**Background**

School robotics teams build arms, grippers and lifts from parts with a standard servo footprint. They need a strong, low, brushless servo: one self-contained joint that takes a position command and turns a horn. It works indoors among dust and frequent collisions, never under water. Teams repair servos themselves between matches. This is a premium product in its class: durability comes before cost, though cost still counts. We expect to sell 5,000 a year.

**Goals**

- Torque of 2.45 N m (25 kg cm) at 6 V, stalled, for 2 s at a time.
- At least 0.5 N m held continuously.
- At least 600 degrees a second at 6 V without load.
- At least 300 degrees of commanded travel, and a setting for endless turning.
- Full stall torque through a horn of 24 mm lever, with no outer support.
- Worn gears can be changed with hand tools, without losing the servo's zero position.

**Constraints**

- The body passes through a window of 41 x 20.5 mm. The mount takes M4 screws at 49.4 x 10 mm and also M3 screws at 48 x 10 mm.
- The output is the H25T spline: 25 teeth, 5.9 mm over the tips, 4 mm standing free, with an M3 horn screw.
- Height is at most 38 mm, from the underside to the top of the output.
- Mass is at most 75 g.
- The robot's port gives 6 V and at most 3 A. It sends a pulse of 500 to 2,500 microseconds.
- A separate input reads the output angle as 0 to 3.3 V.
- Both connections are rows of three 0.64 mm square pins at 2.54 mm pitch.
- Dust stays out and lubricant stays in.

---

## The port's 3 A sets the gear ratio

The motor must fit a body 20 mm wide. I take a brushless motor 17 mm across with 0.38 ohm, 2.33 mN m/A and 4,100 rpm/V. Friction takes about 0.3 A. Four gear stages at 95.5 % each pass on about 83 %.

- At 6.2 A in the winding, the output gives 5.9 x 2.33 mN m x ratio x 0.83. For 2.45 N m the ratio must be about 215.
- That current needs 6.2 x (0.38 + 0.05 ohm of switches and shunt) = 2.7 V, so the plug carries 2.7 x 6.2 / 6 = 2.8 A.
- A ratio of 200 would need 6.6 A, and 6.6² x 0.43 / 6 = 3.1 A at the plug, which is too much.
- Even a ratio of 215 falls short once the winding warms. After 2 s at 6.2 A it is 53 K warmer and has 21 % more resistance; the port's 3 A then allows 5.9 A, or about 2.35 N m, some 4 % too little. For 2.45 N m at 5.9 A the ratio must be about 226.
- Without load the motor turns at 5.87 V x 4,100 = 24,070 rpm. For 600 degrees a second, or 100 rpm, the ratio may be 240 at most.

So the ratio lies between 226 and 240. I choose 49/8 x 50/14 x 49/15 x 36/11 = 233.9. The winding then needs 5.72 A: 5.42 x 2.33 mN m x 233.9 x 0.83 = 2.45 N m. That takes 5.72² x 0.43 / 6 = 2.3 A at the port while the winding is cool, and 5.72² x (0.50 + 0.05) / 6 = 3.0 A when it reaches 100 C.

## Fitting it across 20 mm

| Choice | Taken | Alternative | Why it loses |
| --- | --- | --- | --- |
| Stages | four spur stages | three | about 6.2:1 each; on an 11-tooth pinion of module 0.4 the last wheel is 27 mm across |
| Angle sensor | magnet and absolute chip | potentiometer | end stops forbid endless turning; without them the wiper wears |
| Output | gear that lifts off a separate spindle | one shaft through both bearings | the magnet comes out with the gear, and the zero is at risk |
| Case | aluminium | glass-filled nylon | at 0.3 W/m K, a 1.45 mm wall round the motor adds 1.0 W x 0.00145 / (0.3 x 0.00036) = 13 K at lasting load |

The gears share two axes 9.7 mm apart. The output and the second gear turn at x = -11.4, and the first and third gears at x = -1.7. The motor stands upright at x = 6.85. Wheels of about 15 mm pass over each other in layers, and the board lies under the output, beside the motor.

## The last mesh and the horn

At stall the last tooth carries 2.45 N m / 6.77 mm (the wheel's base radius) = 362 N. With 4.6 mm of face and a combined flank radius of 0.72 mm, the pressure is 0.418 x √(362 x 206,000 / (4.6 x 0.72)) = about 2,000 MPa. I estimate that the moulded, case-hardened wheel bears 2,200 MPa for moments; stall tests have to confirm it, or the wheel must be cut from solid bar. This is the tightest margin in the train, so this stage gets module 0.4 and the widest teeth.

The bearings' centres are 13.55 mm apart. The upper one takes 362 x 9.2 / 13.55 = 246 N from the mesh, and the lower one 116 N. A 24 mm horn adds 2.45 / 0.024 = 102 N, applied 6.1 mm above the upper bearing: 148 N there and 46 N below. The sums are 394 and 162 N, against static ratings of 440 and 180 N. The second gear's forces partly oppose these and bring them to about 375 and 150 N.

The upper bearing is a 6 x 13 x 3.5. Its bore passes over the 5.9 mm spline, so the top case lifts off past it.

## Gears that lift out, a sensor that stays

The sensor spindle is clamped in the lower bearing, between its own collar and a brass cup that holds the magnet. The output gear slides onto the spindle by hand. A spring pin in the gear drops into a slot 0.2 mm off centre, so it fits one way only. The pin turns only the sensor; the output torque goes from wheel to spline in one piece.

The magnet stands 1.05 mm above the angle chip. Travel is 355 degrees, and the signal's step from 3.3 to 0 V lies in the remaining 5. There is no end stop.

## Materials and processes at 5,000 a year

| Pieces | Material | Process | What it asks of the shape |
| --- | --- | --- | --- |
| Top case, middle case, bottom cover | aluminium 6061-T6 | milled, anodised | rooms open to the seams, rounded inner corners |
| Output gear | 16MnCr5 | moulded blank, then turned, hobbed, case-hardened, ground | 0.25 degrees of draft on the spline |
| Three wheels, two pinions, pinion shaft | 16MnCr5 | turned, hobbed, case-hardened, ground | run-out for the hob, so wheels are pressed onto their pinions |
| Sensor spindle | 16MnCr5 | turned, slotted, case-hardened, ground | plain diameters |
| Motor pinion | 42CrMo4 | turned, broached, hobbed, hardened through | a flat for the motor's shaft |
| Two bushes | phosphor bronze | turned, reamed | a flange for end thrust |
| Magnet cup | brass C360 | turned, reamed | pocket and bore in one holding |
| Grommet | rubber NBR | moulded | a slide for the lead's passage |
| Board | FR4, six layers | etched, placed by machine | parts on both faces |

Motor, ball bearings, magnet, spring pin, screws and plugs are bought.

Casting or moulding the case would need tools, and the bearing seats would still have to be bored. Milling also puts all gear seats of the middle case into one set-up, which holds the shaft distances.

## Getting the heat out

At 0.6 N m the winding takes 0.6 / 2.45 x 5.42 + 0.3 = 1.63 A and gives off 1.63² x 0.38 = 1.0 W. Switches, shunt and the electronics' 25 mA add up to 0.3 W. The case has about 0.005 m² of surface; at 10 W/m² K it settles some 26 K above the air. The motor sits in a close bore, 0.05 mm clear a side. Six grooves 0.45 mm deep add about a third to the middle case's side area. They leave 1.0 mm of wall at the close bore and 0.7 mm at its wider mouth.

At stall the winding gives off 5.72² x 0.38 = 12.4 W, which no case this size can shed for long. The controller folds the current back when its estimate of the winding reaches 100 C.

## Lead and wires

Four 1.4 mm wires leave side by side through a rubber grommet low in the output end. Three go to the command plug; the fourth carries the angle to the second plug. Three phase wires and five Hall wires run along the cover's floor to the board. All are soldered on the bench, with both faces of the board free.

## Assembly and repair

1. Press the lower bush and the finished sensor group into the middle case from above.
2. Insert motor and board together from below, then the grommet. Drive the board screws from below and the motor screws from above.
3. Drop in the first gear, second gear, pinion shaft with its wheel, and output gear, all greased.
4. Press the upper bush and bearing into the top case and set it on.
5. Add the cover, drive four M2 x 20 screws from below, and fit the plugs.

For repair, those four screws free the top; they free the cover too, which has to be held on meanwhile. The four gears lift out in reverse order; spindle, magnet and board stay, and so does the motor pinion, which is glued to the motor's shaft.

## Check against the brief

| Target | Verdict |
| --- | --- |
| 2.45 N m at 6 V | to be tested; 2.45 calculated at the controller's limit of 5.72 A, and no reserve there if efficiency falls below 83 % |
| Full torque for 2 s | to be tested; the port allows it by calculation. I estimate 3.5 s of stall from 20 to 100 C, so after 2 s the winding is 45 K warmer and has 18 % more resistance; the port then gives 5.72² x (0.38 x 1.18 + 0.05) / 6 = 2.7 A. From a warm start it is missed: a winding that starts above about 50 C reaches 100 C and is folded back before the 2 s are over. That needs a motor with less loss, or a pause to cool before such a stall if the buyer agrees to one. The test must include the motor's connector, whose resistance also draws on the 3 A |
| 0.5 N m lasting | to be tested for heat; rated 0.6 |
| 600 degrees a second | to be tested; 24,070 / 233.9 = 102.9 rpm, or about 617, calculated; if the gears' drag, left out here, takes over 0.38 A, the ratio must come down |
| 300 degrees, and endless | met by the mechanism, 355 degrees and no stop; the setting for endless turning is controller software, to be tested |
| Stall on a 24 mm horn | met by calculation for a pull level with the spline, 394 of 440 N and 162 of 180 N; a link that pulls more than about 2 mm above the spline's middle may overload the lower bearing, which has to be stronger unless the buyer rules such links out. Makers' ratings differ, so the order must name these |
| Gears changed, zero kept | met for the four gears that lift out; missed for the motor pinion, which is changed with motor and board. The motor's wires must plug into the board instead of being soldered, so that motor and pinion change alone and the sensor's board stays; room for the connector has to be found |
| Window and mount | met for the body, 40.5 x 20; the soft lead sleeve stands out 5 mm more and must be bent and fed through first. The ears' 4.6 mm holes take both screw patterns, M3 at 48 mm with 0.1 mm to spare |
| Spline and horn screw | met; 4.05 mm stands free, tapped M3 |
| Height 38 mm | met, 33.65 |
| Mass 75 g | to be weighed, about 69 g by estimate; summing the pieces gives about 64 g, to which the wires and the board's parts add some 5 g, and the motor's connector, the clutch and the shaft seal come on top |
| 3 A at the port | to be tested; calculated at about 2.3 A with a cool winding and 3.0 A at 100 C, where the electronics' 25 mA leave nothing to spare; there, or if more resistance is added, the controller has to hold it to 3 A and gives up torque |
| Pulse, angle signal, pins | provided for; signals to be tested |
| Dust and grease | missed for fine dust; the gap round the spline is (6.2 - 5.9) / 2 = 0.15 mm, with open bearings and no shaft seal. A seal has to be added in the boss, then tested with the grease |
| Collisions and wear | missed for blows above (2,200 / 2,000)² = 1.2 times stall, which overload the last wheel by my estimate; an overload clutch has to be added. Wear is to be tested |
| Cost | not costed; to be done before release |

There are four weak spots, and all stay open:

- There is no clutch, so a collision harder than stall goes straight into the teeth.
- A horn shorter than about 18 mm should not be stalled without an outer support, which the instructions must say.
- Without power the output can be turned by hand, so a raised arm or lift can drop on someone. The instructions must tell teams to hold such a load with a spring, counterweight or catch that works without power.
- With no end stop, the robot must tolerate a wrong command; the buyer still has to be asked whether it can.

The model that follows still lacks the motor's connector, the clutch and the shaft seal, and can't be released before they are in.

design.py (build123d, millimetres) builds the pieces and their assembly, and ends with product, the parts list, where each made piece names the folder of its shop programs. Its other words: bodies: what moves as one, the first standing still; joins: how the copies of a body hold; joints: a tree, each at 0 in the pose drawn; couples: gears, screws, belts and cables; cables: drawn only; order: each copy with the way it comes from, and how far; show: about six seconds of the product at work; yearly: how many are made in a year; spec: the ratings, loads, sizes and flows of such a product; drives: what moves each axis.

FILE: design.py
"""Low-profile brushless servo, 25 kg cm at 6 V: milled aluminium case, four spur stages, absolute magnetic sensor."""
from math import acos, cos, pi, radians, sin, sqrt, tan
from typing import NamedTuple

from build123d import *


# Case
CASE_L, CASE_W, CASE_R = 40.5, 20, 1.25
COVER_Z, DECK_Z, SHOULDER_Z, STEP_Z, CROWN_Z = 2, 16.7, 26, 27.15, 28.7
STEP_X = (-18.3, -17.2, 0, 2.6)  # foot and top of the ramp up, top and foot of the ramp down
SHOULDER_CHAMFER = 0.35
CROWN_W, CROWN_FOOT_X, CROWN_TOP_X, CROWN_EDGE_R = 17.8, (-19.4, 19), (-17.5, 15.5), 0.2
BOSS_D, BOSS_Z, BOSS_CHAMFER, BOSS_HOLE_D = 11.9, 29.6, 0.5, 6.2
SCALLOPS, SCALLOP_D, SCALLOP_CIRCLE_R, SCALLOP_Z = 6, 2, 5.9, 28.9
EAR_L, EAR_R, EAR_Z, EAR_T = 54.4, 2, 19.6, 2.4
EAR_PITCH, EAR_HOLE_D, EAR_SLOT_W = (49.4, 10), 4.6, 3.1  # standard servo mount: takes M4 screws or rubber bushes at 49.4 x 10, M3 screws at 48 x 10 too
GROOVES, GROOVE_Z, GROOVE_PITCH, GROOVE_W, GROOVE_DEPTH = 6, 3.3, 2.17, 1.1, 0.45
RELIEF_X, RELIEF_Y, RELIEF_Z, RELIEF_EDGE_R = 15.5, 5.25, 1.2, 0.5
RELIEF_R = 2  # inner corner of the cover's screw reliefs
LEAD_IN, THIN_LEAD_IN = 0.3, 0.15  # chamfers on seats, bores, shafts and spigots

# Case screws and spigots
SCREW_PITCH, SCREW_D, SCREW_L, SCREW_HEAD_D, SCREW_HEAD_H = (35.4, 15), 2, 20, 3.5, 1
SCREW_HOLE_D, SCREW_TAP_D, SCREW_THREAD_L, SCREW_DRILL_L = 2.2, 1.6, 5.2, 6
SMALL_D, SMALL_HOLE_D, SMALL_TAP_D, SMALL_HEAD_D, SMALL_HEAD_H = 1.6, 1.8, 1.25, 3.2, 1.3  # ISO 7045 M1.6
ROOM_L, ROOM_R, GEAR_ROOM_W, BOARD_ROOM_W = 30, 2, 17.6, 17.2
RIM_W, RIM_H, RIM_PLAY, COVER_FLOOR = 0.8, 1.2, 0.04, 0.8


# Gear train: 49/8 x 50/14 x 49/15 x 36/11 = 233.9 to 1; all teeth are hobbed and hardened
class Gear(NamedTuple):
    module: float
    teeth: int
    shift: float
    tip_d: float
    z0: float  # underside in the servo
    z1: float  # top in the servo

    @property
    def width(self):
        return round(self.z1 - self.z0, 3)

    @property
    def half_pitch(self):
        return 180 / self.teeth


# The shifts of the last three stages spread their shafts to 9.7, which thickens the roots and flattens the flanks
# Stalled, flank pressure at the pitch point and root stress are 1,130 and 140, 1,340 and 310, 1,900 and 640, 2,010 and 600 MPa
# The second pinion's rim of 0.5 is thinner than its teeth are high, which can raise its 640 to about 1,100
# For moments the case bears 2,400 and 1,500, and on the output wheel, whose moulded blank is 97 % dense, 2,200 and 1,200
PRESSURE_ANGLE, BACKLASH, ARBOR_DISTANCE = 20, 0.02, 9.7
MOTOR_PINION, FIRST_WHEEL = Gear(0.3, 8, 0.5, 3.2, 13.4, 15.2), Gear(0.3, 49, -0.5, 15, 13.8, 14.7)
FIRST_PINION, SECOND_WHEEL = Gear(0.3, 14, 0.6, 5.1, FIRST_WHEEL.z0, 16.75), Gear(0.3, 50, -0.25, 15.45, 15.1, 16.3)
SECOND_PINION, THIRD_WHEEL = Gear(0.3, 15, 0.5, 5.35, SECOND_WHEEL.z0, 18.8), Gear(0.3, 49, -0.15, 15.2, FIRST_PINION.z1, 18.55)
THIRD_PINION, OUTPUT_WHEEL = Gear(0.4, 11, 0.55, 5.58, THIRD_WHEEL.z0, 23.75), Gear(0.4, 36, 0.28, 15.35, 18.9, 23.5)
FIRST_SEAT_D, SECOND_SEAT_D, THIRD_SEAT_D = 4.5, 4.7, 4.5  # the wheels' bores, pressed over the pinions' turned-down teeth
FIRST_BORE_D = 2.03  # too small to grind, so it is reamed oversize, and keeps its play through hardening

# Fits, on the diameter
WHEEL_FIT = 0.025  # ground teeth in a ground bore, which hold twice the stall torque or more
BUSH_FIT, CUP_FIT, SEAT_FIT = 0.03, 0.02, 0.01  # pressed bushes, magnet cup and outer rings
RUN, SLIP, PUSH = 0.04, 0.03, 0.01  # running play, of which pressing takes up to 0.02; pilots and glued seats; ground seats that part by hand

# The gears are drawn as they rest. Each shaft floats up by END_PLAY, which its sizes can lessen by 0.11 at most, and the second gear by 0.1 more (0.06);
# wheels that pass each other then still stand 0.2 apart
END_PLAY = 0.15

OUTPUT_X = -11.4
ARBOR_X = OUTPUT_X + ARBOR_DISTANCE
MOTOR_X = ARBOR_X + MOTOR_PINION.module * (MOTOR_PINION.teeth + FIRST_WHEEL.teeth) / 2
WHEEL_ROOM_D, FLOOR_Z = 15.8, 14.8
RECESS_D, RECESS_Z = 15.4, 13.5  # centres the first gear within 0.2, until the pinion shaft's lead-in and its own, 0.6 together, take it up
VAULT_X, VAULT_W, VAULT_R, VAULT_Z = (1.5, 14.5), 15.8, 3.5, 27.7  # lightening pocket under the crown

# Output gear; the spline is the H25T servo standard, tapped M3 for the horn screw
SPLINE_TEETH, SPLINE_D, SPLINE_ROOT_D, SPLINE_LAND, SPLINE_Z = 25, 5.9, 5.25, 0.16, 33.65
SPLINE_END_D, SPLINE_CONE_H = 4.7, 0.8
SPLINE_FOOT_Z, SPLINE_DRAFT = 29.4, 0.25  # the teeth end just inside the boss; their draft of 0.02 a side also seats the horn
HORN_SCREW_D, HORN_TAP_D, HORN_MOUTH_D = 3, 2.5, 3.2
HORN_THREAD_L, HORN_DRILL_L = 5.5, 6.4
COLLAR_D = 7.4

# Sensor spindle: it stays in the lower bearing with its magnet, is the second gear's axle, and carries the output gear, which lifts off it
SPINDLE_D, SPINDLE_Z, SPINDLE_COLLAR_D = 3, (8.9, 26), 4
KEY_D, KEY_L, KEY_Z, KEY_OFFSET, SLOT_DEPTH = 1.2, 5, 25.2, 0.2, 1.6  # the spring pin opens to 1.25, so it has no play in the slot; off centre, it fits one way only


class Bearing(NamedTuple):
    bore: float
    outside: float
    width: float
    inner_ring_d: float
    outer_ring_d: float  # inside the outer ring
    ball_d: float
    z0: float

    @property
    def z1(self):
        return self.z0 + self.width

    @property
    def pitch_r(self):
        return (self.inner_ring_d + self.outer_ring_d) / 4


class Bush(NamedTuple):
    bore: float
    outside: float
    length: float
    flange_d: float

    @property
    def seat_l(self):
        return self.length + 0.2

    @property
    def drill(self):
        """Diameter and depth of the hole before reaming."""
        return self.outside - 0.2, self.length + 0.7


# 618/6 and 619/3, open, in the gears' grease; static ratings 440 and 180 N
# Stalled, the meshes put 225 and 105 N on them, and 102 N on a 24 horn adds 150 and 45 at worst: 375 and 150 N
UPPER_BEARING, LOWER_BEARING = Bearing(6, 13, 3.5, 8, 11.2, 2.4, 23.8), Bearing(SPINDLE_D, 8, 3, 4.5, 6.8, 1.6, RECESS_Z - 3)
UPPER_LIP_D, UPPER_LIP_H, LOWER_LIP_D = 11, 0.3, 7.2  # the shoulders touch the outer rings only; the lower one closes round the magnet cup, to keep the grease in
LOWER_BUSH, UPPER_BUSH, BUSH_FLANGE_T, JOURNAL_Z = Bush(2, 3.5, 1.4, 4.3), Bush(2.5, 4, 2.5, 4.8), FIRST_WHEEL.z0 - RECESS_Z, (12.2, 26.6)
CEILING_Z = THIRD_PINION.z1 + END_PLAY + BUSH_FLANGE_T
CUP_D, CUP_Z, MAGNET_D, MAGNET_H = 6.8, (7.1, LOWER_BEARING.z0), 4, 1.5  # about 70 mT in the angle sensor, 1.05 below

# Motor
VOLTS, MOTOR_OHMS, MOTOR_AMPS, STALL_TORQUE = 6, 0.38, 5.72, 2.45  # the current is the controller's limit for the winding; the torque is at the spline, in N m
MOTOR_D, MOTOR_L, MOTOR_Z, MOTOR_BORE_D = 17, 10.2, 12, 17.1
MOTOR_MOUTH_D = MOTOR_BORE_D + 2 * LEAD_IN
MOTOR_PILOT_D, MOTOR_PILOT_H, MOTOR_SHAFT_D, MOTOR_FLAT = 6, 1.2, 1.2, 0.15
MOTOR_SCREW_PITCH, MOTOR_SCREW_L, MOTOR_THREAD_L = 11, 5, 3
HALL_PLATE_D, HALL_PLATE_T, ROTOR_D, ROTOR_L, AIR_GAP = 16, 0.8, 8, 6.4, 0.2

# Board and its room
BOARD_Z, BOARD_T, BOARD_X, BOARD_W, BOARD_TAB_W, BOARD_R = 4.3, 1, (-17.8, -14.8, -2), 16.7, 10, 1.8
BOARD_SCREW_X, BOARD_SCREW_PITCH, BOARD_SCREW_L, BOARD_THREAD_L, BOARD_DRILL_L = -12.6, 12.2, 4, 3.6, 4.3
BAY_X, BAY_W = -18.8, 10.6  # the room's extension behind the grommet
WELL_X, WELL_W, WELL_Z = (-10.6, -2.4), 7.8, 9.7  # room for the board's parts and the magnet
BULK_X, BULK_Y, BULK_ROOM_D = -7.4, -6.4, 5.2  # the supply's capacitors, one on each face of the board, and the lower one's room in the cover
LEAD_PAD_X, LEAD_PAD_PITCH = -16.1, 1.8
PHASE_PAD_X, PHASE_PAD_Y, PHASE_PAD_PITCH = -8.2, -0.4, 2.9
HALL_PAD_X, HALL_PAD_Y, HALL_PAD_PITCH = (-4.6, -3.2), -5, 0.6  # two staggered rows

# Lead
WIRES, WIRE_D, WIRE_Z = 4, 1.4, 3.4  # 22 AWG
PHASE_WIRE_D, HALL_WIRE_D, MOTOR_WIRE_Z = 0.9, 0.5, 1.3  # 24 and 32 AWG in thin PTFE
SLEEVE_L, SLEEVE_W, SLEEVE_H, SLEEVE_R, SLEEVE_EDGE_R = 5, 7.4, 3, 0.6, 0.3
NOTCH_W, NOTCH_H, FLANGE_W, FLANGE_T = 6.9, 2.75, 8.6, 0.9
SQUEEZE = 0.25  # the grommet's neck is 16 % of its rubber larger than the notch, so that it seals and grips the lead
PLUG_L, PLUG_W, PLUG_T, PLUG_KEY, PLUG_PITCH = 14.2, 7.9, 2.7, 0.5, 2.54  # JR servo plug, for 0.64 square pins
PLUG_BACK_L, PLUG_BACK_W, PLUG_BACK_T, PLUG_NOSE = 5, 8.2, 3.1, 0.2
CONTACT_W, CONTACT_X, WINDOW_X, LATCH_L, LATCH_W, PIN_HOLE = 1.7, (3, 13.2), (5.7, 10.6), 2.8, 1.3, 0.9
LOOP_R, LOOP_END_X, PLUG_X, PLUG_SPACING = 8.5, -2, -16, 10

UP = (Align.CENTER, Align.CENTER, Align.MIN)
DOWN = (Align.CENTER, Align.CENTER, Align.MAX)
MIDDLE_H, TOP_H = DECK_Z - COVER_Z, CROWN_Z - DECK_Z
LEDGE_Z = BOARD_Z + BOARD_T
CASE_SCREWS = [(i * SCREW_PITCH[0] / 2, j * SCREW_PITCH[1] / 2) for i, j in ((-1, -1), (1, -1), (1, 1), (-1, 1))]
MOTOR_SCREWS = [(MOTOR_X, j * MOTOR_SCREW_PITCH / 2) for j in (-1, 1)]
BOARD_SCREWS = [(BOARD_SCREW_X, j * BOARD_SCREW_PITCH / 2) for j in (-1, 1)]
LEAD_PADS = [(LEAD_PAD_X, (k - 1.5) * LEAD_PAD_PITCH) for k in range(WIRES)]  # signal, plus, ground, position
PHASE_PADS = [(PHASE_PAD_X, PHASE_PAD_Y + k * PHASE_PAD_PITCH) for k in (-1, 0, 1)]
HALL_PADS = [(HALL_PAD_X[k % 2], HALL_PAD_Y - k * HALL_PAD_PITCH) for k in range(5)]  # U, 3.3 V, V, ground, W


def level(z):
    return Plane.XY.offset(z)


def polar(r, angle):
    return r * cos(angle), r * sin(angle)


def span(x0, x1, width, radius):
    """A rounded rectangle from x0 to x1, on the centre line."""
    with BuildSketch(mode=Mode.PRIVATE) as outline:
        with Locations(((x0 + x1) / 2, 0)):
            RectangleRounded(x1 - x0, width, radius)
    return outline.sketch


def teeth_sketch(gear):
    """Involute spur teeth with fully rounded roots, the first on +X."""
    alpha = radians(PRESSURE_ANGLE)
    pitch_r = gear.module * gear.teeth / 2
    base_r, tip_r, root_r = pitch_r * cos(alpha), gear.tip_d / 2, pitch_r - gear.module * (1.25 - gear.shift)
    thickness = gear.module * (pi / 2 + 2 * gear.shift * tan(alpha)) - BACKLASH
    start_r = max(base_r, root_r + 0.35 * gear.module)

    def half_angle(r):
        roll = acos(min(base_r / r, 1))
        return thickness / (2 * pitch_r) + tan(alpha) - alpha - tan(roll) + roll

    radii = [start_r + (tip_r - start_r) * f for f in (0, 0.2, 0.55, 1)]
    pitch = 2 * pi / gear.teeth
    with BuildSketch(mode=Mode.PRIVATE) as outline:
        with BuildLine():
            for k in range(gear.teeth):
                middle = k * pitch
                rising = [polar(r, middle - half_angle(r)) for r in radii]
                falling = [polar(r, middle + half_angle(r)) for r in radii[::-1]]
                Spline(rising)
                ThreePointArc(rising[-1], polar(tip_r, middle), falling[0])
                Spline(falling)
                ThreePointArc(falling[-1], polar(root_r, middle + pitch / 2), polar(start_r, middle + pitch - half_angle(start_r)))
        make_face()
    return outline.sketch


def seat(d, depth, align, lead=LEAD_IN):
    """What a bore with a lead-in takes away; its mouth is at the origin, and it goes UP or DOWN from there."""
    radii = (d / 2 + lead, d / 2) if align == UP else (d / 2, d / 2 + lead)
    with BuildPart(mode=Mode.PRIVATE) as bore:
        Cylinder(d / 2, depth, align=align)
        Cone(*radii, lead, align=align)
    return bore.part


def room_mouth(room_w, z):
    """What the lead-in of a spigot's room takes away, upward from the seam at z."""
    with BuildPart(mode=Mode.PRIVATE) as mouth:
        with BuildSketch(level(z)):
            RectangleRounded(ROOM_L + 2 * LEAD_IN, room_w + 2 * LEAD_IN, ROOM_R + LEAD_IN)
        extrude(amount=LEAD_IN, taper=45)
    return mouth.part


def crown_block():
    with BuildPart(mode=Mode.PRIVATE) as crown:
        with BuildSketch(Plane.XZ):
            Polygon(*((x, SHOULDER_Z) for x in CROWN_FOOT_X), *((x, CROWN_Z) for x in CROWN_TOP_X[::-1]), align=None)
        extrude(amount=CROWN_W / 2, both=True)
        fillet([e for e in crown.edges().filter_by(Plane.XZ) if e.center().Z > SHOULDER_Z], CROWN_EDGE_R)
    return crown.part


def make_top_case():
    half = CASE_L / 2
    with BuildPart() as case:
        # Body, with its stepped and chamfered shoulder
        with BuildSketch(level(DECK_Z)):
            RectangleRounded(CASE_L, CASE_W, CASE_R)
        extrude(amount=TOP_H)
        with BuildSketch(Plane.XZ):
            Polygon((-CASE_L, SHOULDER_Z), *zip(STEP_X, (SHOULDER_Z, STEP_Z, STEP_Z, SHOULDER_Z)), (CASE_L, SHOULDER_Z), (CASE_L, BOSS_Z), (-CASE_L, BOSS_Z), align=None)
        extrude(amount=CASE_W, both=True, mode=Mode.SUBTRACT)
        rim = [e for e in case.edges() if e.bounding_box().min.Z > SHOULDER_Z - 0.01 and (abs(e.center().Y) > 1 or abs(e.center().X) > half - 0.01)]
        chamfer(rim, SHOULDER_CHAMFER)
        # Crown, with its blended side edges
        add(crown_block())
        # Bearing boss with its scallops
        with Locations((OUTPUT_X, 0, CROWN_Z)):
            Cylinder(BOSS_D / 2, BOSS_Z - CROWN_Z, align=UP)
        chamfer(case.edges().group_by(Axis.Z)[-1], BOSS_CHAMFER)
        with Locations((OUTPUT_X, 0, SCALLOP_Z)):
            with PolarLocations(SCALLOP_CIRCLE_R, SCALLOPS):
                Cylinder(SCALLOP_D / 2, BOSS_Z - CROWN_Z, align=UP, mode=Mode.SUBTRACT)
        # Mounting ears
        with BuildSketch(level(EAR_Z)):
            RectangleRounded(EAR_L, CASE_W, EAR_R)
            with GridLocations(*EAR_PITCH, 2, 2):
                Circle(EAR_HOLE_D / 2, mode=Mode.SUBTRACT)
            with GridLocations(EAR_L, EAR_PITCH[1], 2, 2):
                Rectangle(EAR_L - EAR_PITCH[0], EAR_SLOT_W, mode=Mode.SUBTRACT)
        extrude(amount=EAR_T)
        # Gear room
        with BuildSketch(level(DECK_Z)):
            RectangleRounded(ROOM_L, GEAR_ROOM_W, ROOM_R)
            with Locations((OUTPUT_X, 0)):
                Circle(WHEEL_ROOM_D / 2)
        extrude(amount=CEILING_Z - DECK_Z, mode=Mode.SUBTRACT)
        add(room_mouth(GEAR_ROOM_W, DECK_Z), mode=Mode.SUBTRACT)
        extrude(level(CEILING_Z) * span(*VAULT_X, VAULT_W, VAULT_R), amount=VAULT_Z - CEILING_Z, mode=Mode.SUBTRACT)
        # Seats of the upper bearing and the upper bush
        with Locations((OUTPUT_X, 0, CEILING_Z)):
            add(seat(UPPER_BEARING.outside - SEAT_FIT, UPPER_BEARING.z1 - CEILING_Z, UP), mode=Mode.SUBTRACT)
            Cylinder(UPPER_LIP_D / 2, UPPER_BEARING.z1 + UPPER_LIP_H - CEILING_Z, align=UP, mode=Mode.SUBTRACT)
        with Locations((OUTPUT_X, 0, UPPER_BEARING.z1 + UPPER_LIP_H)):
            add(seat(BOSS_HOLE_D, TOP_H, UP), mode=Mode.SUBTRACT)
        with Locations((ARBOR_X, 0, CEILING_Z)):
            add(seat(UPPER_BUSH.outside, UPPER_BUSH.seat_l, UP), mode=Mode.SUBTRACT)
            Cylinder(UPPER_BUSH.drill[0] / 2, UPPER_BUSH.drill[1], align=UP, mode=Mode.SUBTRACT)
        # M2 holes for the case screws
        with Locations(*((x, y, DECK_Z) for x, y in CASE_SCREWS)):
            Cylinder(SCREW_D / 2, SCREW_THREAD_L, align=UP, mode=Mode.SUBTRACT)
            Cylinder(SCREW_TAP_D / 2, SCREW_DRILL_L, align=UP, mode=Mode.SUBTRACT)
    return case.part


def rim_sketch(room_w):
    """The spigot that enters a room of this width."""
    with BuildSketch(mode=Mode.PRIVATE) as rim:
        RectangleRounded(ROOM_L - 2 * RIM_PLAY, room_w - 2 * RIM_PLAY, ROOM_R - RIM_PLAY)
        RectangleRounded(ROOM_L - 2 * RIM_W, room_w - 2 * RIM_W, ROOM_R, mode=Mode.SUBTRACT)
    return rim.sketch


def make_middle_case():
    with BuildPart() as case:
        with BuildSketch(level(COVER_Z)):
            RectangleRounded(CASE_L, CASE_W, CASE_R)
        extrude(amount=MIDDLE_H)
        # Cooling grooves
        with BuildSketch(*(level(GROOVE_Z + k * GROOVE_PITCH) for k in range(GROOVES))):
            Rectangle(CASE_L + 2, CASE_W + 2)
            RectangleRounded(CASE_L - 2 * GROOVE_DEPTH, CASE_W - 2 * GROOVE_DEPTH, CASE_R - GROOVE_DEPTH, mode=Mode.SUBTRACT)
        extrude(amount=GROOVE_W, mode=Mode.SUBTRACT)
        # Spigot for the top case, and the gear room inside it, which cuts through it at the second wheel
        extrude(level(DECK_Z) * rim_sketch(GEAR_ROOM_W), amount=RIM_H)
        chamfer(case.faces().sort_by(Axis.Z)[-1].outer_wire().edges(), LEAD_IN)
        with BuildSketch(level(FLOOR_Z)):
            RectangleRounded(ROOM_L - 2 * RIM_W, GEAR_ROOM_W - 2 * RIM_W, ROOM_R)
            with Locations((OUTPUT_X, 0)):
                Circle(WHEEL_ROOM_D / 2)
        extrude(amount=DECK_Z + RIM_H - FLOOR_Z, mode=Mode.SUBTRACT)
        # Board room, the well above it, and the motor's bore
        with BuildSketch(level(COVER_Z)):
            RectangleRounded(ROOM_L, BOARD_ROOM_W, ROOM_R)
            add(span(BAY_X, 0, BAY_W, ROOM_R))
        extrude(amount=LEDGE_Z - COVER_Z, mode=Mode.SUBTRACT)
        add(room_mouth(BOARD_ROOM_W, COVER_Z), mode=Mode.SUBTRACT)
        with BuildSketch(level(LEDGE_Z)):
            add(span(*WELL_X, BOARD_ROOM_W, ROOM_R))
            add(span(BAY_X, WELL_X[1], WELL_W, ROOM_R))
        extrude(amount=WELL_Z - LEDGE_Z, mode=Mode.SUBTRACT)
        with Locations((MOTOR_X, 0, COVER_Z)):
            Cylinder(MOTOR_MOUTH_D / 2, LEDGE_Z - COVER_Z, align=UP, mode=Mode.SUBTRACT)
        with Locations((MOTOR_X, 0, LEDGE_Z)):
            add(seat(MOTOR_BORE_D, MOTOR_Z - LEDGE_Z, UP), mode=Mode.SUBTRACT)
        # Notch for the grommet
        with Locations((BAY_X, 0, COVER_Z)):
            Box(2 * (CASE_L / 2 + BAY_X), NOTCH_W, NOTCH_H, align=UP, mode=Mode.SUBTRACT)
        # Recess of the first wheel and the seats of bush, lower bearing and motor pilot
        with Locations((ARBOR_X, 0, FLOOR_Z)):
            add(seat(RECESS_D, FLOOR_Z - RECESS_Z, DOWN), mode=Mode.SUBTRACT)
        with Locations((ARBOR_X, 0, RECESS_Z)):
            add(seat(LOWER_BUSH.outside, LOWER_BUSH.seat_l, DOWN), mode=Mode.SUBTRACT)
            Cylinder(LOWER_BUSH.drill[0] / 2, LOWER_BUSH.drill[1], align=DOWN, mode=Mode.SUBTRACT)
        with Locations((OUTPUT_X, 0, FLOOR_Z)):
            add(seat(LOWER_BEARING.outside - SEAT_FIT, FLOOR_Z - LOWER_BEARING.z0, DOWN), mode=Mode.SUBTRACT)
            Cylinder(LOWER_LIP_D / 2, FLOOR_Z - WELL_Z, align=DOWN, mode=Mode.SUBTRACT)
        with Locations((MOTOR_X, 0, MOTOR_Z)):
            add(seat(MOTOR_PILOT_D + SLIP, FLOOR_Z - MOTOR_Z, UP), mode=Mode.SUBTRACT)
        # Screw holes
        with Locations(*((x, y, DECK_Z) for x, y in CASE_SCREWS)):
            Cylinder(SCREW_HOLE_D / 2, MIDDLE_H, align=DOWN, mode=Mode.SUBTRACT)
        with Locations(*((x, y, FLOOR_Z) for x, y in MOTOR_SCREWS)):
            Cylinder(SMALL_HOLE_D / 2, FLOOR_Z - MOTOR_Z, align=DOWN, mode=Mode.SUBTRACT)
        with Locations(*((x, y, LEDGE_Z) for x, y in BOARD_SCREWS)):
            Cylinder(SMALL_D / 2, BOARD_THREAD_L, align=UP, mode=Mode.SUBTRACT)
            Cylinder(SMALL_TAP_D / 2, BOARD_DRILL_L, align=UP, mode=Mode.SUBTRACT)
    return case.part


def make_bottom_cover():
    with BuildPart() as cover:
        with BuildSketch(level(RELIEF_Z)):
            RectangleRounded(CASE_L, CASE_W, CASE_R)
            with Locations(*CASE_SCREWS):
                Circle(SCREW_HOLE_D / 2, mode=Mode.SUBTRACT)
        extrude(amount=COVER_Z - RELIEF_Z)
        # Sole, cut back at the corners for the screw heads
        with BuildSketch() as sole:
            Rectangle(CASE_L, 2 * RELIEF_Y)
            Rectangle(2 * RELIEF_X, CASE_W)
            corners = sole.vertices().sort_by_distance((0, 0, 0))
            fillet(corners[:4], RELIEF_R)
            fillet(corners[4:], RELIEF_EDGE_R)
        extrude(amount=RELIEF_Z)
        # Spigot, and the room for the wires, the motor's back and the capacitor
        extrude(level(COVER_Z) * rim_sketch(BOARD_ROOM_W), amount=RIM_H)
        chamfer(cover.faces().sort_by(Axis.Z)[-1].outer_wire().edges(), LEAD_IN)
        with BuildSketch(level(COVER_FLOOR)):
            RectangleRounded(ROOM_L - 2 * RIM_W, BOARD_ROOM_W - 2 * RIM_W, ROOM_R)
            with Locations((MOTOR_X, 0)):
                Circle(MOTOR_MOUTH_D / 2)
            with Locations((BULK_X, BULK_Y)):
                Circle(BULK_ROOM_D / 2)
        extrude(amount=COVER_Z + RIM_H, mode=Mode.SUBTRACT)
    return cover.part


def make_output_gear():
    """Spline and wheel in one piece, bored from below for the sensor spindle."""
    pitch, land = 2 * pi / SPLINE_TEETH, SPLINE_LAND / SPLINE_D
    collar_top, journal = UPPER_BEARING.z0 - END_PLAY, (UPPER_BEARING.bore - PUSH) / 2
    with BuildPart() as gear:
        with BuildSketch(level(SPLINE_FOOT_Z)):
            corners = ((SPLINE_D, -land), (SPLINE_D, land), (SPLINE_ROOT_D, pitch / 2 - land), (SPLINE_ROOT_D, pitch / 2 + land))
            Polygon(*(polar(d / 2, k * pitch + a) for k in range(SPLINE_TEETH) for d, a in corners), align=None)
        extrude(amount=SPLINE_Z - SPLINE_FOOT_Z, taper=SPLINE_DRAFT)
        with BuildSketch(Plane.XZ):
            Polygon((SPLINE_END_D / 2, SPLINE_Z), (SPLINE_D - SPLINE_END_D / 2, SPLINE_Z - 2 * SPLINE_CONE_H), (SPLINE_D, SPLINE_Z), align=None)
        revolve(axis=Axis.Z, mode=Mode.SUBTRACT)
        # Wheel, collar and the bearing's seat, to which spline and taper lead the inner ring
        extrude(level(OUTPUT_WHEEL.z0) * teeth_sketch(OUTPUT_WHEEL), amount=OUTPUT_WHEEL.width)
        with BuildSketch(Plane.XZ):
            Polygon((0, OUTPUT_WHEEL.z1), (COLLAR_D / 2 + LEAD_IN, OUTPUT_WHEEL.z1), (COLLAR_D / 2, collar_top), (journal, collar_top), (journal, UPPER_BEARING.z1),
                    (SPLINE_D / 2, SPLINE_FOOT_Z), (0, SPLINE_FOOT_Z), align=None)
        revolve(axis=Axis.Z)
        with Locations((0, 0, SPLINE_Z)):
            add(seat(HORN_SCREW_D, HORN_THREAD_L, DOWN, (HORN_MOUTH_D - HORN_SCREW_D) / 2), mode=Mode.SUBTRACT)
            Cylinder(HORN_TAP_D / 2, HORN_DRILL_L, align=DOWN, mode=Mode.SUBTRACT)
        # Bore that rests on the spindle's top, and the key pin's hole, square to a spline tooth
        with Locations((0, 0, OUTPUT_WHEEL.z0)):
            add(seat(SPINDLE_D, SPINDLE_Z[1] - OUTPUT_WHEEL.z0, UP), mode=Mode.SUBTRACT)
        with Locations((KEY_OFFSET, 0, KEY_Z)):
            Cylinder(KEY_D / 2, COLLAR_D, rotation=(90, 0, 0), mode=Mode.SUBTRACT)
    return gear.part


def make_sensor_spindle():
    """Its collar stands on the lower bearing and carries the second gear; the slot takes the output gear's key pin."""
    foot, top = SPINDLE_Z
    with BuildPart() as spindle:
        with Locations((0, 0, foot)):
            Cylinder(SPINDLE_D / 2, LOWER_BEARING.z1 - foot, align=UP)
        with Locations((0, 0, LOWER_BEARING.z1)):
            Cylinder(SPINDLE_COLLAR_D / 2, SECOND_PINION.z0 - LOWER_BEARING.z1, align=UP)
            Cylinder((SPINDLE_D - PUSH) / 2, top - LOWER_BEARING.z1, align=UP)
        ends = spindle.edges().filter_by(GeomType.CIRCLE).sort_by(Axis.Z)
        chamfer([ends[0], ends[-1]], LEAD_IN)
        with BuildSketch(Plane.XZ):
            side = [(KEY_D / 2, -SLOT_DEPTH), (KEY_D / 2, -LEAD_IN), (KEY_D / 2 + LEAD_IN, 0)]
            with Locations((KEY_OFFSET, top)):
                Polygon(*side, *((-x, z) for x, z in side[::-1]), align=None)
        extrude(amount=SPINDLE_D, both=True, mode=Mode.SUBTRACT)
    return spindle.part


def make_key_pin():
    with BuildPart() as pin:
        Cylinder(KEY_D / 2, KEY_L)
        chamfer(pin.edges().filter_by(GeomType.CIRCLE), KEY_D / 10)
        Hole(0.3 * KEY_D)
    return pin.part


def bored_gear(gear, bore):
    """A wheel, whose pinion enters from above."""
    with BuildPart() as wheel:
        extrude(teeth_sketch(gear), amount=gear.width)
        with Locations((0, 0, gear.width)):
            add(seat(bore, gear.width, DOWN, THIN_LEAD_IN), mode=Mode.SUBTRACT)
    return wheel.part


def shaft_section(play=0):
    """The motor shaft's end, with its flat toward +X."""
    with BuildSketch(mode=Mode.PRIVATE) as section:
        Circle((MOTOR_SHAFT_D + play) / 2)
        split(bisect_by=Plane.YZ.offset((MOTOR_SHAFT_D + play) / 2 - MOTOR_FLAT), keep=Keep.BOTTOM)
    return section.sketch


def make_motor_pinion():
    """Keyed by the shaft's flat, and kept on it by retaining compound."""
    with BuildPart() as pinion:
        extrude(teeth_sketch(MOTOR_PINION), amount=MOTOR_PINION.width)
        extrude(shaft_section(SLIP), amount=MOTOR_PINION.width, mode=Mode.SUBTRACT)
        mouth = (MOTOR_SHAFT_D + SLIP) / 2 + THIN_LEAD_IN
        Cone(mouth, 0, mouth, align=UP, mode=Mode.SUBTRACT)
    return pinion.part


def make_first_wheel():
    return bored_gear(FIRST_WHEEL, FIRST_SEAT_D)


def make_second_wheel():
    return bored_gear(SECOND_WHEEL, SECOND_SEAT_D)


def make_third_wheel():
    return bored_gear(THIRD_WHEEL, THIRD_SEAT_D)


def stepped_pinion(gear, wheel, wheel_bore):
    """Its teeth are turned down where the wheel is pressed on, and leave the wheel a shoulder."""
    r = (wheel_bore + WHEEL_FIT) / 2
    with BuildPart() as pinion:
        extrude(teeth_sketch(gear), amount=gear.width)
        with BuildSketch(Plane.XZ):
            Polygon((r - THIN_LEAD_IN, 0), (gear.tip_d, 0), (gear.tip_d, wheel.width), (r, wheel.width), (r, THIN_LEAD_IN), align=None)
        revolve(axis=Axis.Z, mode=Mode.SUBTRACT)
    return pinion.part


def make_first_pinion():
    with BuildPart() as pinion:
        add(stepped_pinion(FIRST_PINION, FIRST_WHEEL, FIRST_SEAT_D))
        with Locations((0, 0, FIRST_PINION.width)):
            add(seat(FIRST_BORE_D, FIRST_PINION.width, DOWN), mode=Mode.SUBTRACT)
    return pinion.part


def make_second_pinion():
    """Its bore has the running play, since the same journal of the spindle goes on into the output gear."""
    with BuildPart() as pinion:
        add(stepped_pinion(SECOND_PINION, SECOND_WHEEL, SECOND_SEAT_D))
        add(seat(SPINDLE_D - PUSH + RUN, SECOND_PINION.width, UP, THIN_LEAD_IN), mode=Mode.SUBTRACT)
    return pinion.part


def make_pinion_shaft():
    """The third pinion, cut on its own arbor; the first gear turns on the lower journal."""
    with BuildPart() as shaft:
        Cylinder((LOWER_BUSH.bore - RUN) / 2, THIRD_PINION.z0 - JOURNAL_Z[0], align=DOWN)
        Cylinder((UPPER_BUSH.bore - RUN) / 2, JOURNAL_Z[1] - THIRD_PINION.z0, align=UP)
        ends = shaft.edges().filter_by(GeomType.CIRCLE).sort_by(Axis.Z)
        chamfer([ends[0], ends[-1]], LEAD_IN)
        add(stepped_pinion(THIRD_PINION, THIRD_WHEEL, THIRD_SEAT_D))
    return shaft.part


def flanged_bush(size):
    with BuildPart() as bush:
        Cylinder((size.outside + BUSH_FIT) / 2, size.length, align=DOWN)
        chamfer(bush.edges().sort_by(Axis.Z)[0], THIN_LEAD_IN)
        Cylinder(size.flange_d / 2, BUSH_FLANGE_T, align=UP)
        with Locations((0, 0, BUSH_FLANGE_T)):
            add(seat(size.bore, size.length + BUSH_FLANGE_T, DOWN), mode=Mode.SUBTRACT)
    return bush.part


def make_bush():
    return flanged_bush(LOWER_BUSH)


def make_upper_bush():
    return flanged_bush(UPPER_BUSH)


def make_magnet_cup():
    """Pressed up the spindle, still empty, until it clamps the lower bearing's inner ring against the collar; the ring's face holds it square."""
    height = CUP_Z[1] - CUP_Z[0]
    with BuildPart() as cup:
        Cylinder(CUP_D / 2, height, align=UP)
        chamfer(cup.edges().filter_by(GeomType.CIRCLE), LEAD_IN)
        with Locations((0, 0, height)):
            add(seat(SPINDLE_D - CUP_FIT, height, DOWN, THIN_LEAD_IN), mode=Mode.SUBTRACT)
        add(seat(MAGNET_D + SLIP, MAGNET_H, UP, THIN_LEAD_IN), mode=Mode.SUBTRACT)
    return cup.part


def make_magnet():
    with BuildPart() as magnet:
        Cylinder(MAGNET_D / 2, MAGNET_H, align=UP)
        chamfer(magnet.edges().filter_by(GeomType.CIRCLE), 0.15)
    return magnet.part


def make_inner_ring(bearing):
    with BuildPart() as ring:
        Cylinder(bearing.inner_ring_d / 2, bearing.width, align=UP)
        Hole(bearing.bore / 2)
        with Locations((0, 0, bearing.width / 2)):
            Torus(bearing.pitch_r, (bearing.ball_d + SLIP) / 2, mode=Mode.SUBTRACT)
    return ring.part


def make_outer_ring(bearing):
    with BuildPart() as ring:
        Cylinder(bearing.outside / 2, bearing.width, align=UP)
        Hole(bearing.outer_ring_d / 2)
        with Locations((0, 0, bearing.width / 2)):
            Torus(bearing.pitch_r, bearing.ball_d / 2)
    return ring.part


def make_motor_stator():
    with BuildPart() as motor:
        Cylinder(MOTOR_D / 2, MOTOR_L, align=DOWN)
        Cylinder(MOTOR_PILOT_D / 2, MOTOR_PILOT_H, align=UP)
        rims = motor.edges().filter_by(GeomType.CIRCLE)
        chamfer([*rims.group_by(SortBy.RADIUS)[-1], rims.sort_by(Axis.Z)[-1]], 0.3)
        with Locations((0, 0, -MOTOR_L)):
            Cylinder(HALL_PLATE_D / 2, HALL_PLATE_T, align=DOWN)
        with Locations((0, 0, -MOTOR_L / 2)):
            Cylinder(ROTOR_D / 2 + AIR_GAP, ROTOR_L + AIR_GAP, mode=Mode.SUBTRACT)
        Hole((MOTOR_SHAFT_D + SLIP) / 2)
        with GridLocations(0, MOTOR_SCREW_PITCH, 1, 2):
            Cylinder(SMALL_D / 2, MOTOR_THREAD_L, align=DOWN, mode=Mode.SUBTRACT)
    return motor.part


def make_motor_rotor():
    with BuildPart() as rotor:
        with Locations((0, 0, -MOTOR_L)):
            Cylinder(MOTOR_SHAFT_D / 2, MOTOR_L + MOTOR_PINION.z0 - MOTOR_Z, align=UP)
        extrude(level(MOTOR_PINION.z0 - MOTOR_Z) * shaft_section(), amount=MOTOR_PINION.width)
        chamfer(rotor.edges().group_by(Axis.Z)[-1], MOTOR_SHAFT_D / 12)
        with Locations((0, 0, -MOTOR_L / 2)):
            Cylinder(ROTOR_D / 2, ROTOR_L)
    return rotor.part


def board_corners():
    """The board's outline: x, y and the corner's radius."""
    tab, shoulder, end = BOARD_X
    side = [(tab, BOARD_TAB_W / 2, BOARD_R), (shoulder, BOARD_TAB_W / 2, 0.6), (shoulder, BOARD_W / 2, BOARD_R), (end, BOARD_W / 2, 0.6)]
    return [(x, -y, r) for x, y, r in side] + side[::-1]


def make_board():
    with BuildPart() as board:
        with BuildSketch() as outline:
            Polygon(*((x, y) for x, y, _ in board_corners()), align=None)
            for x, y, r in board_corners():
                fillet(outline.vertices().sort_by_distance((x, y, 0))[0], r)
            with Locations(*BOARD_SCREWS):
                Circle(SMALL_HOLE_D / 2, mode=Mode.SUBTRACT)
        extrude(amount=BOARD_T)
    return board.part


def make_grommet():
    """The lead leaves toward -X; the origin is on the lead's axis, in the case's end face."""
    wall, floor = CASE_L / 2 + BAY_X, COVER_Z - WIRE_Z
    with BuildPart() as grommet:
        with BuildSketch(Plane.YZ):
            with Locations((0, floor)):
                RectangleRounded(SLEEVE_W, SLEEVE_H, SLEEVE_R, align=(Align.CENTER, Align.MIN))
        extrude(amount=-SLEEVE_L)
        fillet(grommet.edges().group_by(Axis.X)[0], SLEEVE_EDGE_R)
        # Neck and inner flange
        with Locations((0, 0, floor)):
            Box(wall, NOTCH_W + SQUEEZE, NOTCH_H + SQUEEZE, align=(Align.MIN, Align.CENTER, Align.MIN))
        with Locations((wall, 0, floor)):
            Box(FLANGE_T, FLANGE_W, SLEEVE_H, align=(Align.MIN, Align.CENTER, Align.MIN))
        with BuildSketch(Plane.YZ):
            SlotOverall(WIRES * WIRE_D, WIRE_D)
        extrude(amount=SLEEVE_L, both=True, mode=Mode.SUBTRACT)
    return grommet.part


def make_plug_housing():
    """The wires enter at x = 0; the two chamfered edges underneath key it."""
    along = (Align.MIN, Align.CENTER, Align.CENTER)
    with BuildPart() as plug:
        Box(PLUG_L, PLUG_W, PLUG_T, align=along)
        chamfer(plug.edges().filter_by(Axis.X).group_by(Axis.Z)[0], PLUG_KEY)
        chamfer(plug.edges().group_by(Axis.X)[-1], PLUG_NOSE)
        with Locations((0, 0, (PLUG_T - PLUG_BACK_T) / 2)):
            Box(PLUG_BACK_L, PLUG_BACK_W, PLUG_BACK_T, align=along)
        with GridLocations(0, PLUG_PITCH, 1, 3):
            Box(CONTACT_X[1], CONTACT_W, CONTACT_W, align=along, mode=Mode.SUBTRACT)
            Box(PLUG_L, PIN_HOLE, PIN_HOLE, align=along, mode=Mode.SUBTRACT)
        mouths = plug.faces().sort_by(Axis.X)[-1].inner_wires()
        chamfer([edge for mouth in mouths for edge in mouth.edges()], (CONTACT_W - PIN_HOLE) / 2)
        # Windows, each with the latch that holds its contact
        with BuildSketch():
            with GridLocations(0, PLUG_PITCH, 1, 3):
                with Locations((WINDOW_X[0], 0)):
                    Rectangle(WINDOW_X[1] - WINDOW_X[0], CONTACT_W, align=along[:2])
                    Rectangle(LATCH_L, LATCH_W, align=along[:2], mode=Mode.SUBTRACT)
        extrude(amount=PLUG_T, mode=Mode.SUBTRACT)
    return plug.part


def make_plug_contact():
    with BuildPart() as contact:
        with BuildSketch(Plane.YZ.offset(CONTACT_X[0])):
            Rectangle(CONTACT_W, CONTACT_W)
            Rectangle(PIN_HOLE, PIN_HOLE, mode=Mode.SUBTRACT)
        extrude(amount=CONTACT_X[1] - CONTACT_X[0])
    return contact.part


def make_screw(d, length, head_d, head_h):
    """Pan head with a cross recess; the shank points to -Z."""
    with BuildPart() as screw:
        Cylinder(d / 2, length, align=DOWN)
        chamfer(screw.edges().sort_by(Axis.Z)[0], 0.12 * d)
        Cylinder(head_d / 2, head_h, align=UP)
        fillet(screw.edges().sort_by(Axis.Z)[-1], 0.45 * head_h)
        with BuildSketch(level(head_h)):
            Rectangle(d, d / 4)
            Rectangle(d / 4, d)
        extrude(amount=-0.7 * head_h, mode=Mode.SUBTRACT)
    return screw.part


LEAD_EXIT_X = -CASE_L / 2 - SLEEVE_L
PLUG_Z = PLUG_BACK_T - PLUG_T / 2
PLUGS = [(PLUG_X, 4 * LOOP_R + side * PLUG_SPACING / 2) for side in (1, -1)]  # command, position
FLIP = (180, 0, 0)


def lead_wire(k):
    """Wire k of the flat lead, from its pad on the board to its contact."""
    across = (k - 1.5) * WIRE_D
    way = [((*LEAD_PADS[k], BOARD_Z - WIRE_D / 2), (-1, 0, 0)), ((BAY_X + FLANGE_T, across, WIRE_Z), (-1, 0, 0)), ((LEAD_EXIT_X, across, WIRE_Z), (-1, 0, 0))]

    def first_bend(t):
        twist = pi / 2 * t * t * (3 - 2 * t)
        r = LOOP_R - across * cos(twist)
        return Vector(LEAD_EXIT_X - r * sin(pi * t), LOOP_R - r * cos(pi * t), WIRE_Z - across * sin(twist))

    way += [(tuple(first_bend(t)), tuple((first_bend(t + 0.001) - first_bend(t - 0.001)).normalized())) for t in (0.25, 0.5, 0.75, 1)]
    for angle in (0, pi / 4, pi / 2, 3 * pi / 4, pi):
        way.append(((LOOP_END_X + LOOP_R * sin(angle), 3 * LOOP_R - LOOP_R * cos(angle), WIRE_Z - across), (cos(angle), sin(angle), 0)))
    x, y = PLUGS[k // 3]
    y += (1 - k % 3) * PLUG_PITCH  # command and position each take their plug's outer signal contact
    way += [((x, y, PLUG_Z), (-1, 0, 0)), ((x - CONTACT_X[0], y, PLUG_Z), (-1, 0, 0))]
    return {"d": WIRE_D, "finish": "black rubber", "through": [["case", p, d] for p, d in way]}


def motor_wire(pad, d, colour):
    """From the rim of the Hall plate on the back of the motor, along the cover's floor and up into a hole of the board."""
    x, y = pad
    rim, rise = MOTOR_X - sqrt(HALL_PLATE_D ** 2 / 4 - y ** 2), BOARD_Z - MOTOR_WIRE_Z
    way = [((rim, y, MOTOR_WIRE_Z), (-1, 0, 0)), ((x + rise, y, MOTOR_WIRE_Z), (-1, 0, 0)), ((x, y, BOARD_Z), (0, 0, 1))]
    return {"d": d, "finish": colour + " rubber", "through": [["case", p, way_on] for p, way_on in way]}

if __name__ == "__main__":
    housing, contact = make_plug_housing(), make_plug_contact()
    case_screw = make_screw(SCREW_D, SCREW_L, SCREW_HEAD_D, SCREW_HEAD_H)
    motor_screw = make_screw(SMALL_D, MOTOR_SCREW_L, SMALL_HEAD_D, SMALL_HEAD_H)
    board_screw = make_screw(SMALL_D, BOARD_SCREW_L, SMALL_HEAD_D, SMALL_HEAD_H)
    assembly = Compound(children=[
        Location() * make_middle_case(),  # Middle case-1
        Location() * make_top_case(),  # Top case-1
        Location() * make_bottom_cover(),  # Bottom cover-1
        *[Location((x, y, RELIEF_Z), FLIP) * case_screw for x, y in CASE_SCREWS],  # Case screw
        Location((OUTPUT_X, 0, 0)) * make_output_gear(),  # Output gear-1
        Location((OUTPUT_X + KEY_OFFSET, 0, KEY_Z), (90, 0, 0)) * make_key_pin(),  # Key pin-1
        Location((OUTPUT_X, 0, 0)) * make_sensor_spindle(),  # Sensor spindle-1
        Location((OUTPUT_X, 0, UPPER_BEARING.z0)) * make_inner_ring(UPPER_BEARING),  # Upper bearing inner-1
        Location((OUTPUT_X, 0, UPPER_BEARING.z0)) * make_outer_ring(UPPER_BEARING),  # Upper bearing outer-1
        Location((OUTPUT_X, 0, LOWER_BEARING.z0)) * make_inner_ring(LOWER_BEARING),  # Lower bearing inner-1
        Location((OUTPUT_X, 0, LOWER_BEARING.z0)) * make_outer_ring(LOWER_BEARING),  # Lower bearing outer-1
        Location((OUTPUT_X, 0, CUP_Z[0])) * make_magnet_cup(),  # Magnet cup-1
        Location((OUTPUT_X, 0, CUP_Z[0])) * make_magnet(),  # Magnet-1
        Location((ARBOR_X, 0, THIRD_PINION.z0)) * make_pinion_shaft(),  # Pinion shaft-1
        Location((ARBOR_X, 0, THIRD_WHEEL.z0)) * make_third_wheel(),  # Third wheel-1
        Location((OUTPUT_X, 0, SECOND_PINION.z0)) * make_second_pinion(),  # Second pinion-1
        Location((OUTPUT_X, 0, SECOND_WHEEL.z0), SECOND_WHEEL.half_pitch) * make_second_wheel(),  # Second wheel-1
        Location((ARBOR_X, 0, FIRST_PINION.z0)) * make_first_pinion(),  # First pinion-1
        Location((ARBOR_X, 0, FIRST_WHEEL.z0), FIRST_WHEEL.half_pitch) * make_first_wheel(),  # First wheel-1
        Location((ARBOR_X, 0, RECESS_Z)) * make_bush(),  # Bush-1
        Location((ARBOR_X, 0, CEILING_Z), FLIP) * make_upper_bush(),  # Upper bush-1
        Location((MOTOR_X, 0, MOTOR_Z)) * make_motor_stator(),  # Motor stator-1
        Location((MOTOR_X, 0, MOTOR_Z)) * make_motor_rotor(),  # Motor rotor-1
        Location((MOTOR_X, 0, MOTOR_PINION.z0)) * make_motor_pinion(),  # Motor pinion-1
        *[Location((x, y, FLOOR_Z)) * motor_screw for x, y in MOTOR_SCREWS],  # Motor screw
        Location((0, 0, BOARD_Z)) * make_board(),  # Board-1
        *[Location((x, y, BOARD_Z), FLIP) * board_screw for x, y in BOARD_SCREWS],  # Board screw
        Location((-CASE_L / 2, 0, WIRE_Z)) * make_grommet(),  # Grommet-1
        *[Location((x, y, PLUG_Z), 180) * housing for x, y in PLUGS],  # Plug housing
        *[Location((x, y + k * PLUG_PITCH, PLUG_Z), 180) * contact for x, y in PLUGS for k in (-1, 0, 1)],  # Plug contact
    ])

ALUMINIUM, GEAR_STEEL, TOUGH_STEEL = "aluminium 6061-T6", "case-hardening steel 16MnCr5", "alloy steel 42CrMo4"
BRASS, BRONZE, RUBBER = "brass C360", "phosphor bronze", "rubber NBR"
MOTOR = f"brushless motor 1711, 6 V, 4100 rpm/V, {MOTOR_OHMS} ohm, 2.33 mN m/A, D shaft, with Hall sensors"
PLUG = "JR servo plug, 3 way, 2.54 pitch"
UPPER_BALLS, LOWER_BALLS = "ball bearing 618/6 open 6x13x3.5", "ball bearing 619/3 open 3x8x3"
Z_AXIS, ABOVE, BELOW = [0, 0, 1], [0, 0, 1], [0, 0, -1]


def copies(name, count):
    return [f"{name}-{k + 1}" for k in range(count)]


def mesh(follows, drive, pinion, wheel, between):
    return {"follows": follows, "drive": drive, "ratio": -wheel.teeth / pinion.teeth, "between": between}


product = {
    "name": "Low-profile brushless servo",
    "yearly": 5000,
    "pieces": {
        "Top case": {"folder": "top_case", "material": ALUMINIUM, "finish": "black anodised aluminium"},
        "Middle case": {"folder": "middle_case", "material": ALUMINIUM, "finish": "black anodised aluminium"},
        "Bottom cover": {"folder": "bottom_cover", "material": ALUMINIUM, "finish": "black anodised aluminium"},
        "Output gear": {"folder": "output_gear", "material": GEAR_STEEL, "finish": "steel"},
        "Sensor spindle": {"folder": "sensor_spindle", "material": GEAR_STEEL, "finish": "steel"},
        "Pinion shaft": {"folder": "pinion_shaft", "material": GEAR_STEEL, "finish": "steel"},
        "Third wheel": {"folder": "third_wheel", "material": GEAR_STEEL, "finish": "steel"},
        "Second pinion": {"folder": "second_pinion", "material": GEAR_STEEL, "finish": "steel"},
        "Second wheel": {"folder": "second_wheel", "material": GEAR_STEEL, "finish": "steel"},
        "First pinion": {"folder": "first_pinion", "material": GEAR_STEEL, "finish": "steel"},
        "First wheel": {"folder": "first_wheel", "material": GEAR_STEEL, "finish": "steel"},
        "Motor pinion": {"folder": "motor_pinion", "material": TOUGH_STEEL, "finish": "steel"},
        "Bush": {"folder": "bush", "material": BRONZE, "finish": "bronze"},
        "Upper bush": {"folder": "upper_bush", "material": BRONZE, "finish": "bronze"},
        "Magnet cup": {"folder": "magnet_cup", "material": BRASS, "finish": "brass"},
        "Board": {"folder": "board", "material": "FR4", "finish": "green plastic"},
        "Grommet": {"folder": "grommet", "material": RUBBER, "finish": "black rubber"},
        "Motor stator": {"bought": MOTOR, "material": "steel", "finish": "aluminium", "grams": 10,
                         "threads": [{"male": False, "d": SMALL_D, "pitch": 0.35, "from": [0, y, 0], "to": [0, y, -MOTOR_THREAD_L]} for _, y in MOTOR_SCREWS]},
        "Motor rotor": {"bought": MOTOR, "material": "steel", "finish": "steel", "grams": 2.5},
        "Upper bearing inner": {"bought": UPPER_BALLS, "material": "steel", "finish": "steel", "grams": 0.55},
        "Upper bearing outer": {"bought": UPPER_BALLS, "material": "steel", "finish": "steel", "grams": 1.35},
        "Lower bearing inner": {"bought": LOWER_BALLS, "material": "steel", "finish": "steel", "grams": 0.17},
        "Lower bearing outer": {"bought": LOWER_BALLS, "material": "steel", "finish": "steel", "grams": 0.43},
        "Key pin": {"bought": "coiled spring pin ISO 8750 1.2x5", "material": "spring steel", "finish": "steel", "grams": 0.03},
        "Magnet": {"bought": "neodymium disc magnet N35 4x1.5, magnetised across its diameter", "material": "steel", "finish": "chrome", "grams": 0.14},
        "Case screw": {"bought": "miniature pan head screw M2x20, head 3.5x1, cross recess", "material": "steel", "finish": "blackened steel", "grams": 0.5,
                       "threads": [{"male": True, "d": SCREW_D, "pitch": 0.4, "from": [0, 0, 0], "to": [0, 0, -SCREW_L]}]},
        "Motor screw": {"bought": "ISO7045 M1.6x5"},
        "Board screw": {"bought": "ISO7045 M1.6x4"},
        "Plug housing": {"bought": PLUG, "material": "PA6", "finish": "black plastic", "grams": 0.25},
        "Plug contact": {"bought": PLUG, "material": "brass", "finish": "tin", "grams": 0.08},
    },
    "bodies": {
        "case": ["Middle case-1"],
        # With the top off, the output gear pulls off the spindle by hand, and the other gears lift out after it; spindle, magnet and board stay
        "output": ["Output gear-1", "Key pin-1", "Upper bearing inner-1", "Sensor spindle-1", "Lower bearing inner-1", "Magnet cup-1", "Magnet-1"],
        "third gear": ["Pinion shaft-1", "Third wheel-1"],
        "second gear": ["Second pinion-1", "Second wheel-1"],
        "first gear": ["First pinion-1", "First wheel-1"],
        "rotor": ["Motor rotor-1", "Motor pinion-1"],
    },
    "joins": [
        ["Motor pinion-1", "Motor rotor-1", "glue"],
        ["First wheel-1", "First pinion-1", "press"],
        ["Second wheel-1", "Second pinion-1", "press"],
        ["Third wheel-1", "Pinion shaft-1", "press"],
        ["Bush-1", "Middle case-1", "press"],
        ["Upper bush-1", "Top case-1", "press"],
        ["Lower bearing outer-1", "Middle case-1", "press"],
        ["Upper bearing outer-1", "Top case-1", "press"],
        ["Key pin-1", "Output gear-1", "press"],
        ["Magnet cup-1", "Sensor spindle-1", "press"],
        ["Magnet-1", "Magnet cup-1", "glue"],
    ],
    "joints": [
        {"name": "output", "type": "hinge", "on": "case", "moves": "output", "at": [OUTPUT_X, 0, UPPER_BEARING.z0], "axis": Z_AXIS, "range": [-177.5, 177.5]},  # no stop: it can also be set to run on
        {"name": "third gear", "type": "hinge", "on": "case", "moves": "third gear", "at": [ARBOR_X, 0, THIRD_WHEEL.z1], "axis": Z_AXIS},
        {"name": "second gear", "type": "hinge", "on": "case", "moves": "second gear", "at": [OUTPUT_X, 0, SECOND_WHEEL.z1], "axis": Z_AXIS},
        {"name": "first gear", "type": "hinge", "on": "case", "moves": "first gear", "at": [ARBOR_X, 0, FIRST_WHEEL.z1], "axis": Z_AXIS},
        {"name": "rotor", "type": "hinge", "on": "case", "moves": "rotor", "at": [MOTOR_X, 0, MOTOR_Z], "axis": Z_AXIS},
    ],
    "couples": [
        mesh("third gear", "output", THIRD_PINION, OUTPUT_WHEEL, ["Pinion shaft-1", "Output gear-1"]),
        mesh("second gear", "third gear", SECOND_PINION, THIRD_WHEEL, ["Second pinion-1", "Third wheel-1"]),
        mesh("first gear", "second gear", FIRST_PINION, SECOND_WHEEL, ["First pinion-1", "Second wheel-1"]),
        mesh("rotor", "first gear", MOTOR_PINION, FIRST_WHEEL, ["Motor pinion-1", "First wheel-1"]),
    ],
    # Stalled: the controller holds the winding at 5.72 A, of which 0.3 is the motor's friction; 5.42 x 2.33 mN m x 233.9 x 0.83 = 2.45 N m
    # That takes 5.72 A x (0.38 + 0.05 ohm of switches and shunt) = 2.5 V, a duty of 41 %, so the plug carries 2.3 A of its lasting 3, and 3.0 with the winding at 100 C
    # Free: 5.87 V x 4100 = 24,070 rpm, or 617 degrees a second at the spline; the rated torque takes 1.63 A in the winding, and heats it with 1.0 W
    "drives": [{"joint": "output", "by": ["Motor stator-1", "Motor rotor-1"], "rated": 0.6, "peak": STALL_TORQUE, "speed": 612, "brake": False}],
    # VIN: 6 V, 3 A at most, from the robot's servo hub, which has the fuse and the stop; first plug, plus and ground wires, board pads J1; C1 and C2 carry the ripple
    # 3.3 V: regulator U3 from VIN; 25 mA for controller, angle sensor, current amplifier and Hall switches
    # Motor: half bridges Q1 to Q6, each switch rated 10 A or more, by the three phase wires from J2; its Hall switches reach the controller U1 by the five thin wires to J3
    # Gates: U1 drives the low switches, which are rated at 2.5 V there, and the high ones through Q7 to Q12
    # Current: shunt R6 at the inlet and amplifier U4 to U1, which holds the plug to 3 A and, dividing by the duty, the winding to 5.72 A
    # In starts and reversals U1 keeps the mean voltage within 2.5 V, or 3.1 V as the winding warms to 100 C, of the motor's own, which the Hall switches give, and its comparator ends a pulse that passes the limit
    # Heat: U1 adds the winding's loss to what thermistor R10 reads beside the motor, and folds the limit back to the rated current at 100 C (3.5 s of stall); R7 and R8 give it VIN
    # Angle sensor U2: on the board under the magnet; read by U1, and sent out as 0 to 3.3 V on the fourth wire to the second plug's signal contact
    # Mid travel is the sensor's own mid scale, 1.65 V, so its step from 3.3 to 0 V always lies in the 5 degrees outside the travel
    # Command: a pulse of 500 to 2,500 microseconds, on the first plug's signal wire to U1
    "cables": [
        *[lead_wire(k) for k in range(WIRES)],
        *[motor_wire(pad, PHASE_WIRE_D, colour) for pad, colour in zip(PHASE_PADS, ("red", "yellow", "blue"))],
        *[motor_wire(pad, HALL_WIRE_D, colour) for pad, colour in zip(HALL_PADS, ("white", "red", "white", "black", "white"))],
    ],
    # Gears, bearings and journals are greased and all screws take medium threadlocker, without steps of their own
    "order": [
        {"put": ["Middle case-1"]},
        {"put": ["Bush-1"], "from": ABOVE, "travel": 8},
        # The spindle is held by its slot while the magnet's glue sets, and a setting magnet turns the poles square to the slot: mid scale then lies on a spline tooth
        {"group": "sensor", "steps": [{"put": ["Sensor spindle-1"]}, {"put": ["Lower bearing inner-1", "Lower bearing outer-1"], "from": BELOW, "travel": 6},
                                      {"put": ["Magnet cup-1"], "from": BELOW, "travel": 4}, {"put": ["Magnet-1"], "from": BELOW, "travel": 4}]},
        {"put": ["@sensor"], "from": ABOVE, "travel": 12},
        {"group": "motor", "steps": [{"put": ["Motor stator-1", "Motor rotor-1"]}, {"put": ["Motor pinion-1"], "from": ABOVE, "travel": 4}]},
        # Motor and lead are soldered to the board on the bench, with both its faces free, and go in and come out with it; the grommet is on the lead
        {"put": ["@motor", "Board-1"], "from": BELOW, "travel": 18},
        {"put": ["Grommet-1"], "from": BELOW, "travel": 6},
        {"put": copies("Board screw", 2), "from": BELOW, "travel": 9},
        {"put": copies("Motor screw", 2), "from": ABOVE, "travel": 9},
        {"group": "first gear", "steps": [{"put": ["First pinion-1"]}, {"put": ["First wheel-1"], "from": BELOW, "travel": 3}]},
        {"put": ["@first gear"], "from": ABOVE, "travel": 14},
        {"group": "second gear", "steps": [{"put": ["Second pinion-1"]}, {"put": ["Second wheel-1"], "from": BELOW, "travel": 3}]},
        {"put": ["@second gear"], "from": ABOVE, "travel": 13},
        {"group": "third gear", "steps": [{"put": ["Pinion shaft-1"]}, {"put": ["Third wheel-1"], "from": BELOW, "travel": 9}]},
        {"put": ["@third gear"], "from": ABOVE, "travel": 15},
        {"group": "output gear", "steps": [{"put": ["Output gear-1"]}, {"put": ["Key pin-1"], "from": [0, -1, 0], "travel": 12}]},
        {"put": ["@output gear"], "from": ABOVE, "travel": 10},
        {"group": "top", "steps": [{"put": ["Top case-1"]}, {"put": ["Upper bush-1"], "from": BELOW, "travel": 13},
                                   {"put": ["Upper bearing inner-1", "Upper bearing outer-1"], "from": BELOW, "travel": 14}]},
        {"put": ["@top"], "from": ABOVE, "travel": 20},
        {"put": ["Bottom cover-1"], "from": BELOW, "travel": 4},
        {"put": copies("Case screw", 4), "from": BELOW, "travel": 24},
        {"put": ["Plug housing-1", *copies("Plug contact", 6)[:3]], "from": [-1, 0, 0], "travel": 10},
        {"put": ["Plug housing-2", *copies("Plug contact", 6)[3:]], "from": [-1, 0, 0], "travel": 10},
    ],
    "show": [
        {"move": {"output": 177.5}, "seconds": 1.3},
        {"move": {"output": -177.5}, "seconds": 2.4},
        {"move": {"output": 60}, "seconds": 1.5},
        {"move": {"output": 0}, "seconds": 0.8},
    ],
    "spec": {
        "grams": 58,
        "volts": VOLTS,
        "loads": [{"joint": "output", "newton_metres": STALL_TORQUE}],
        "mates": [["Output gear-1", "M3"]],
    },
}
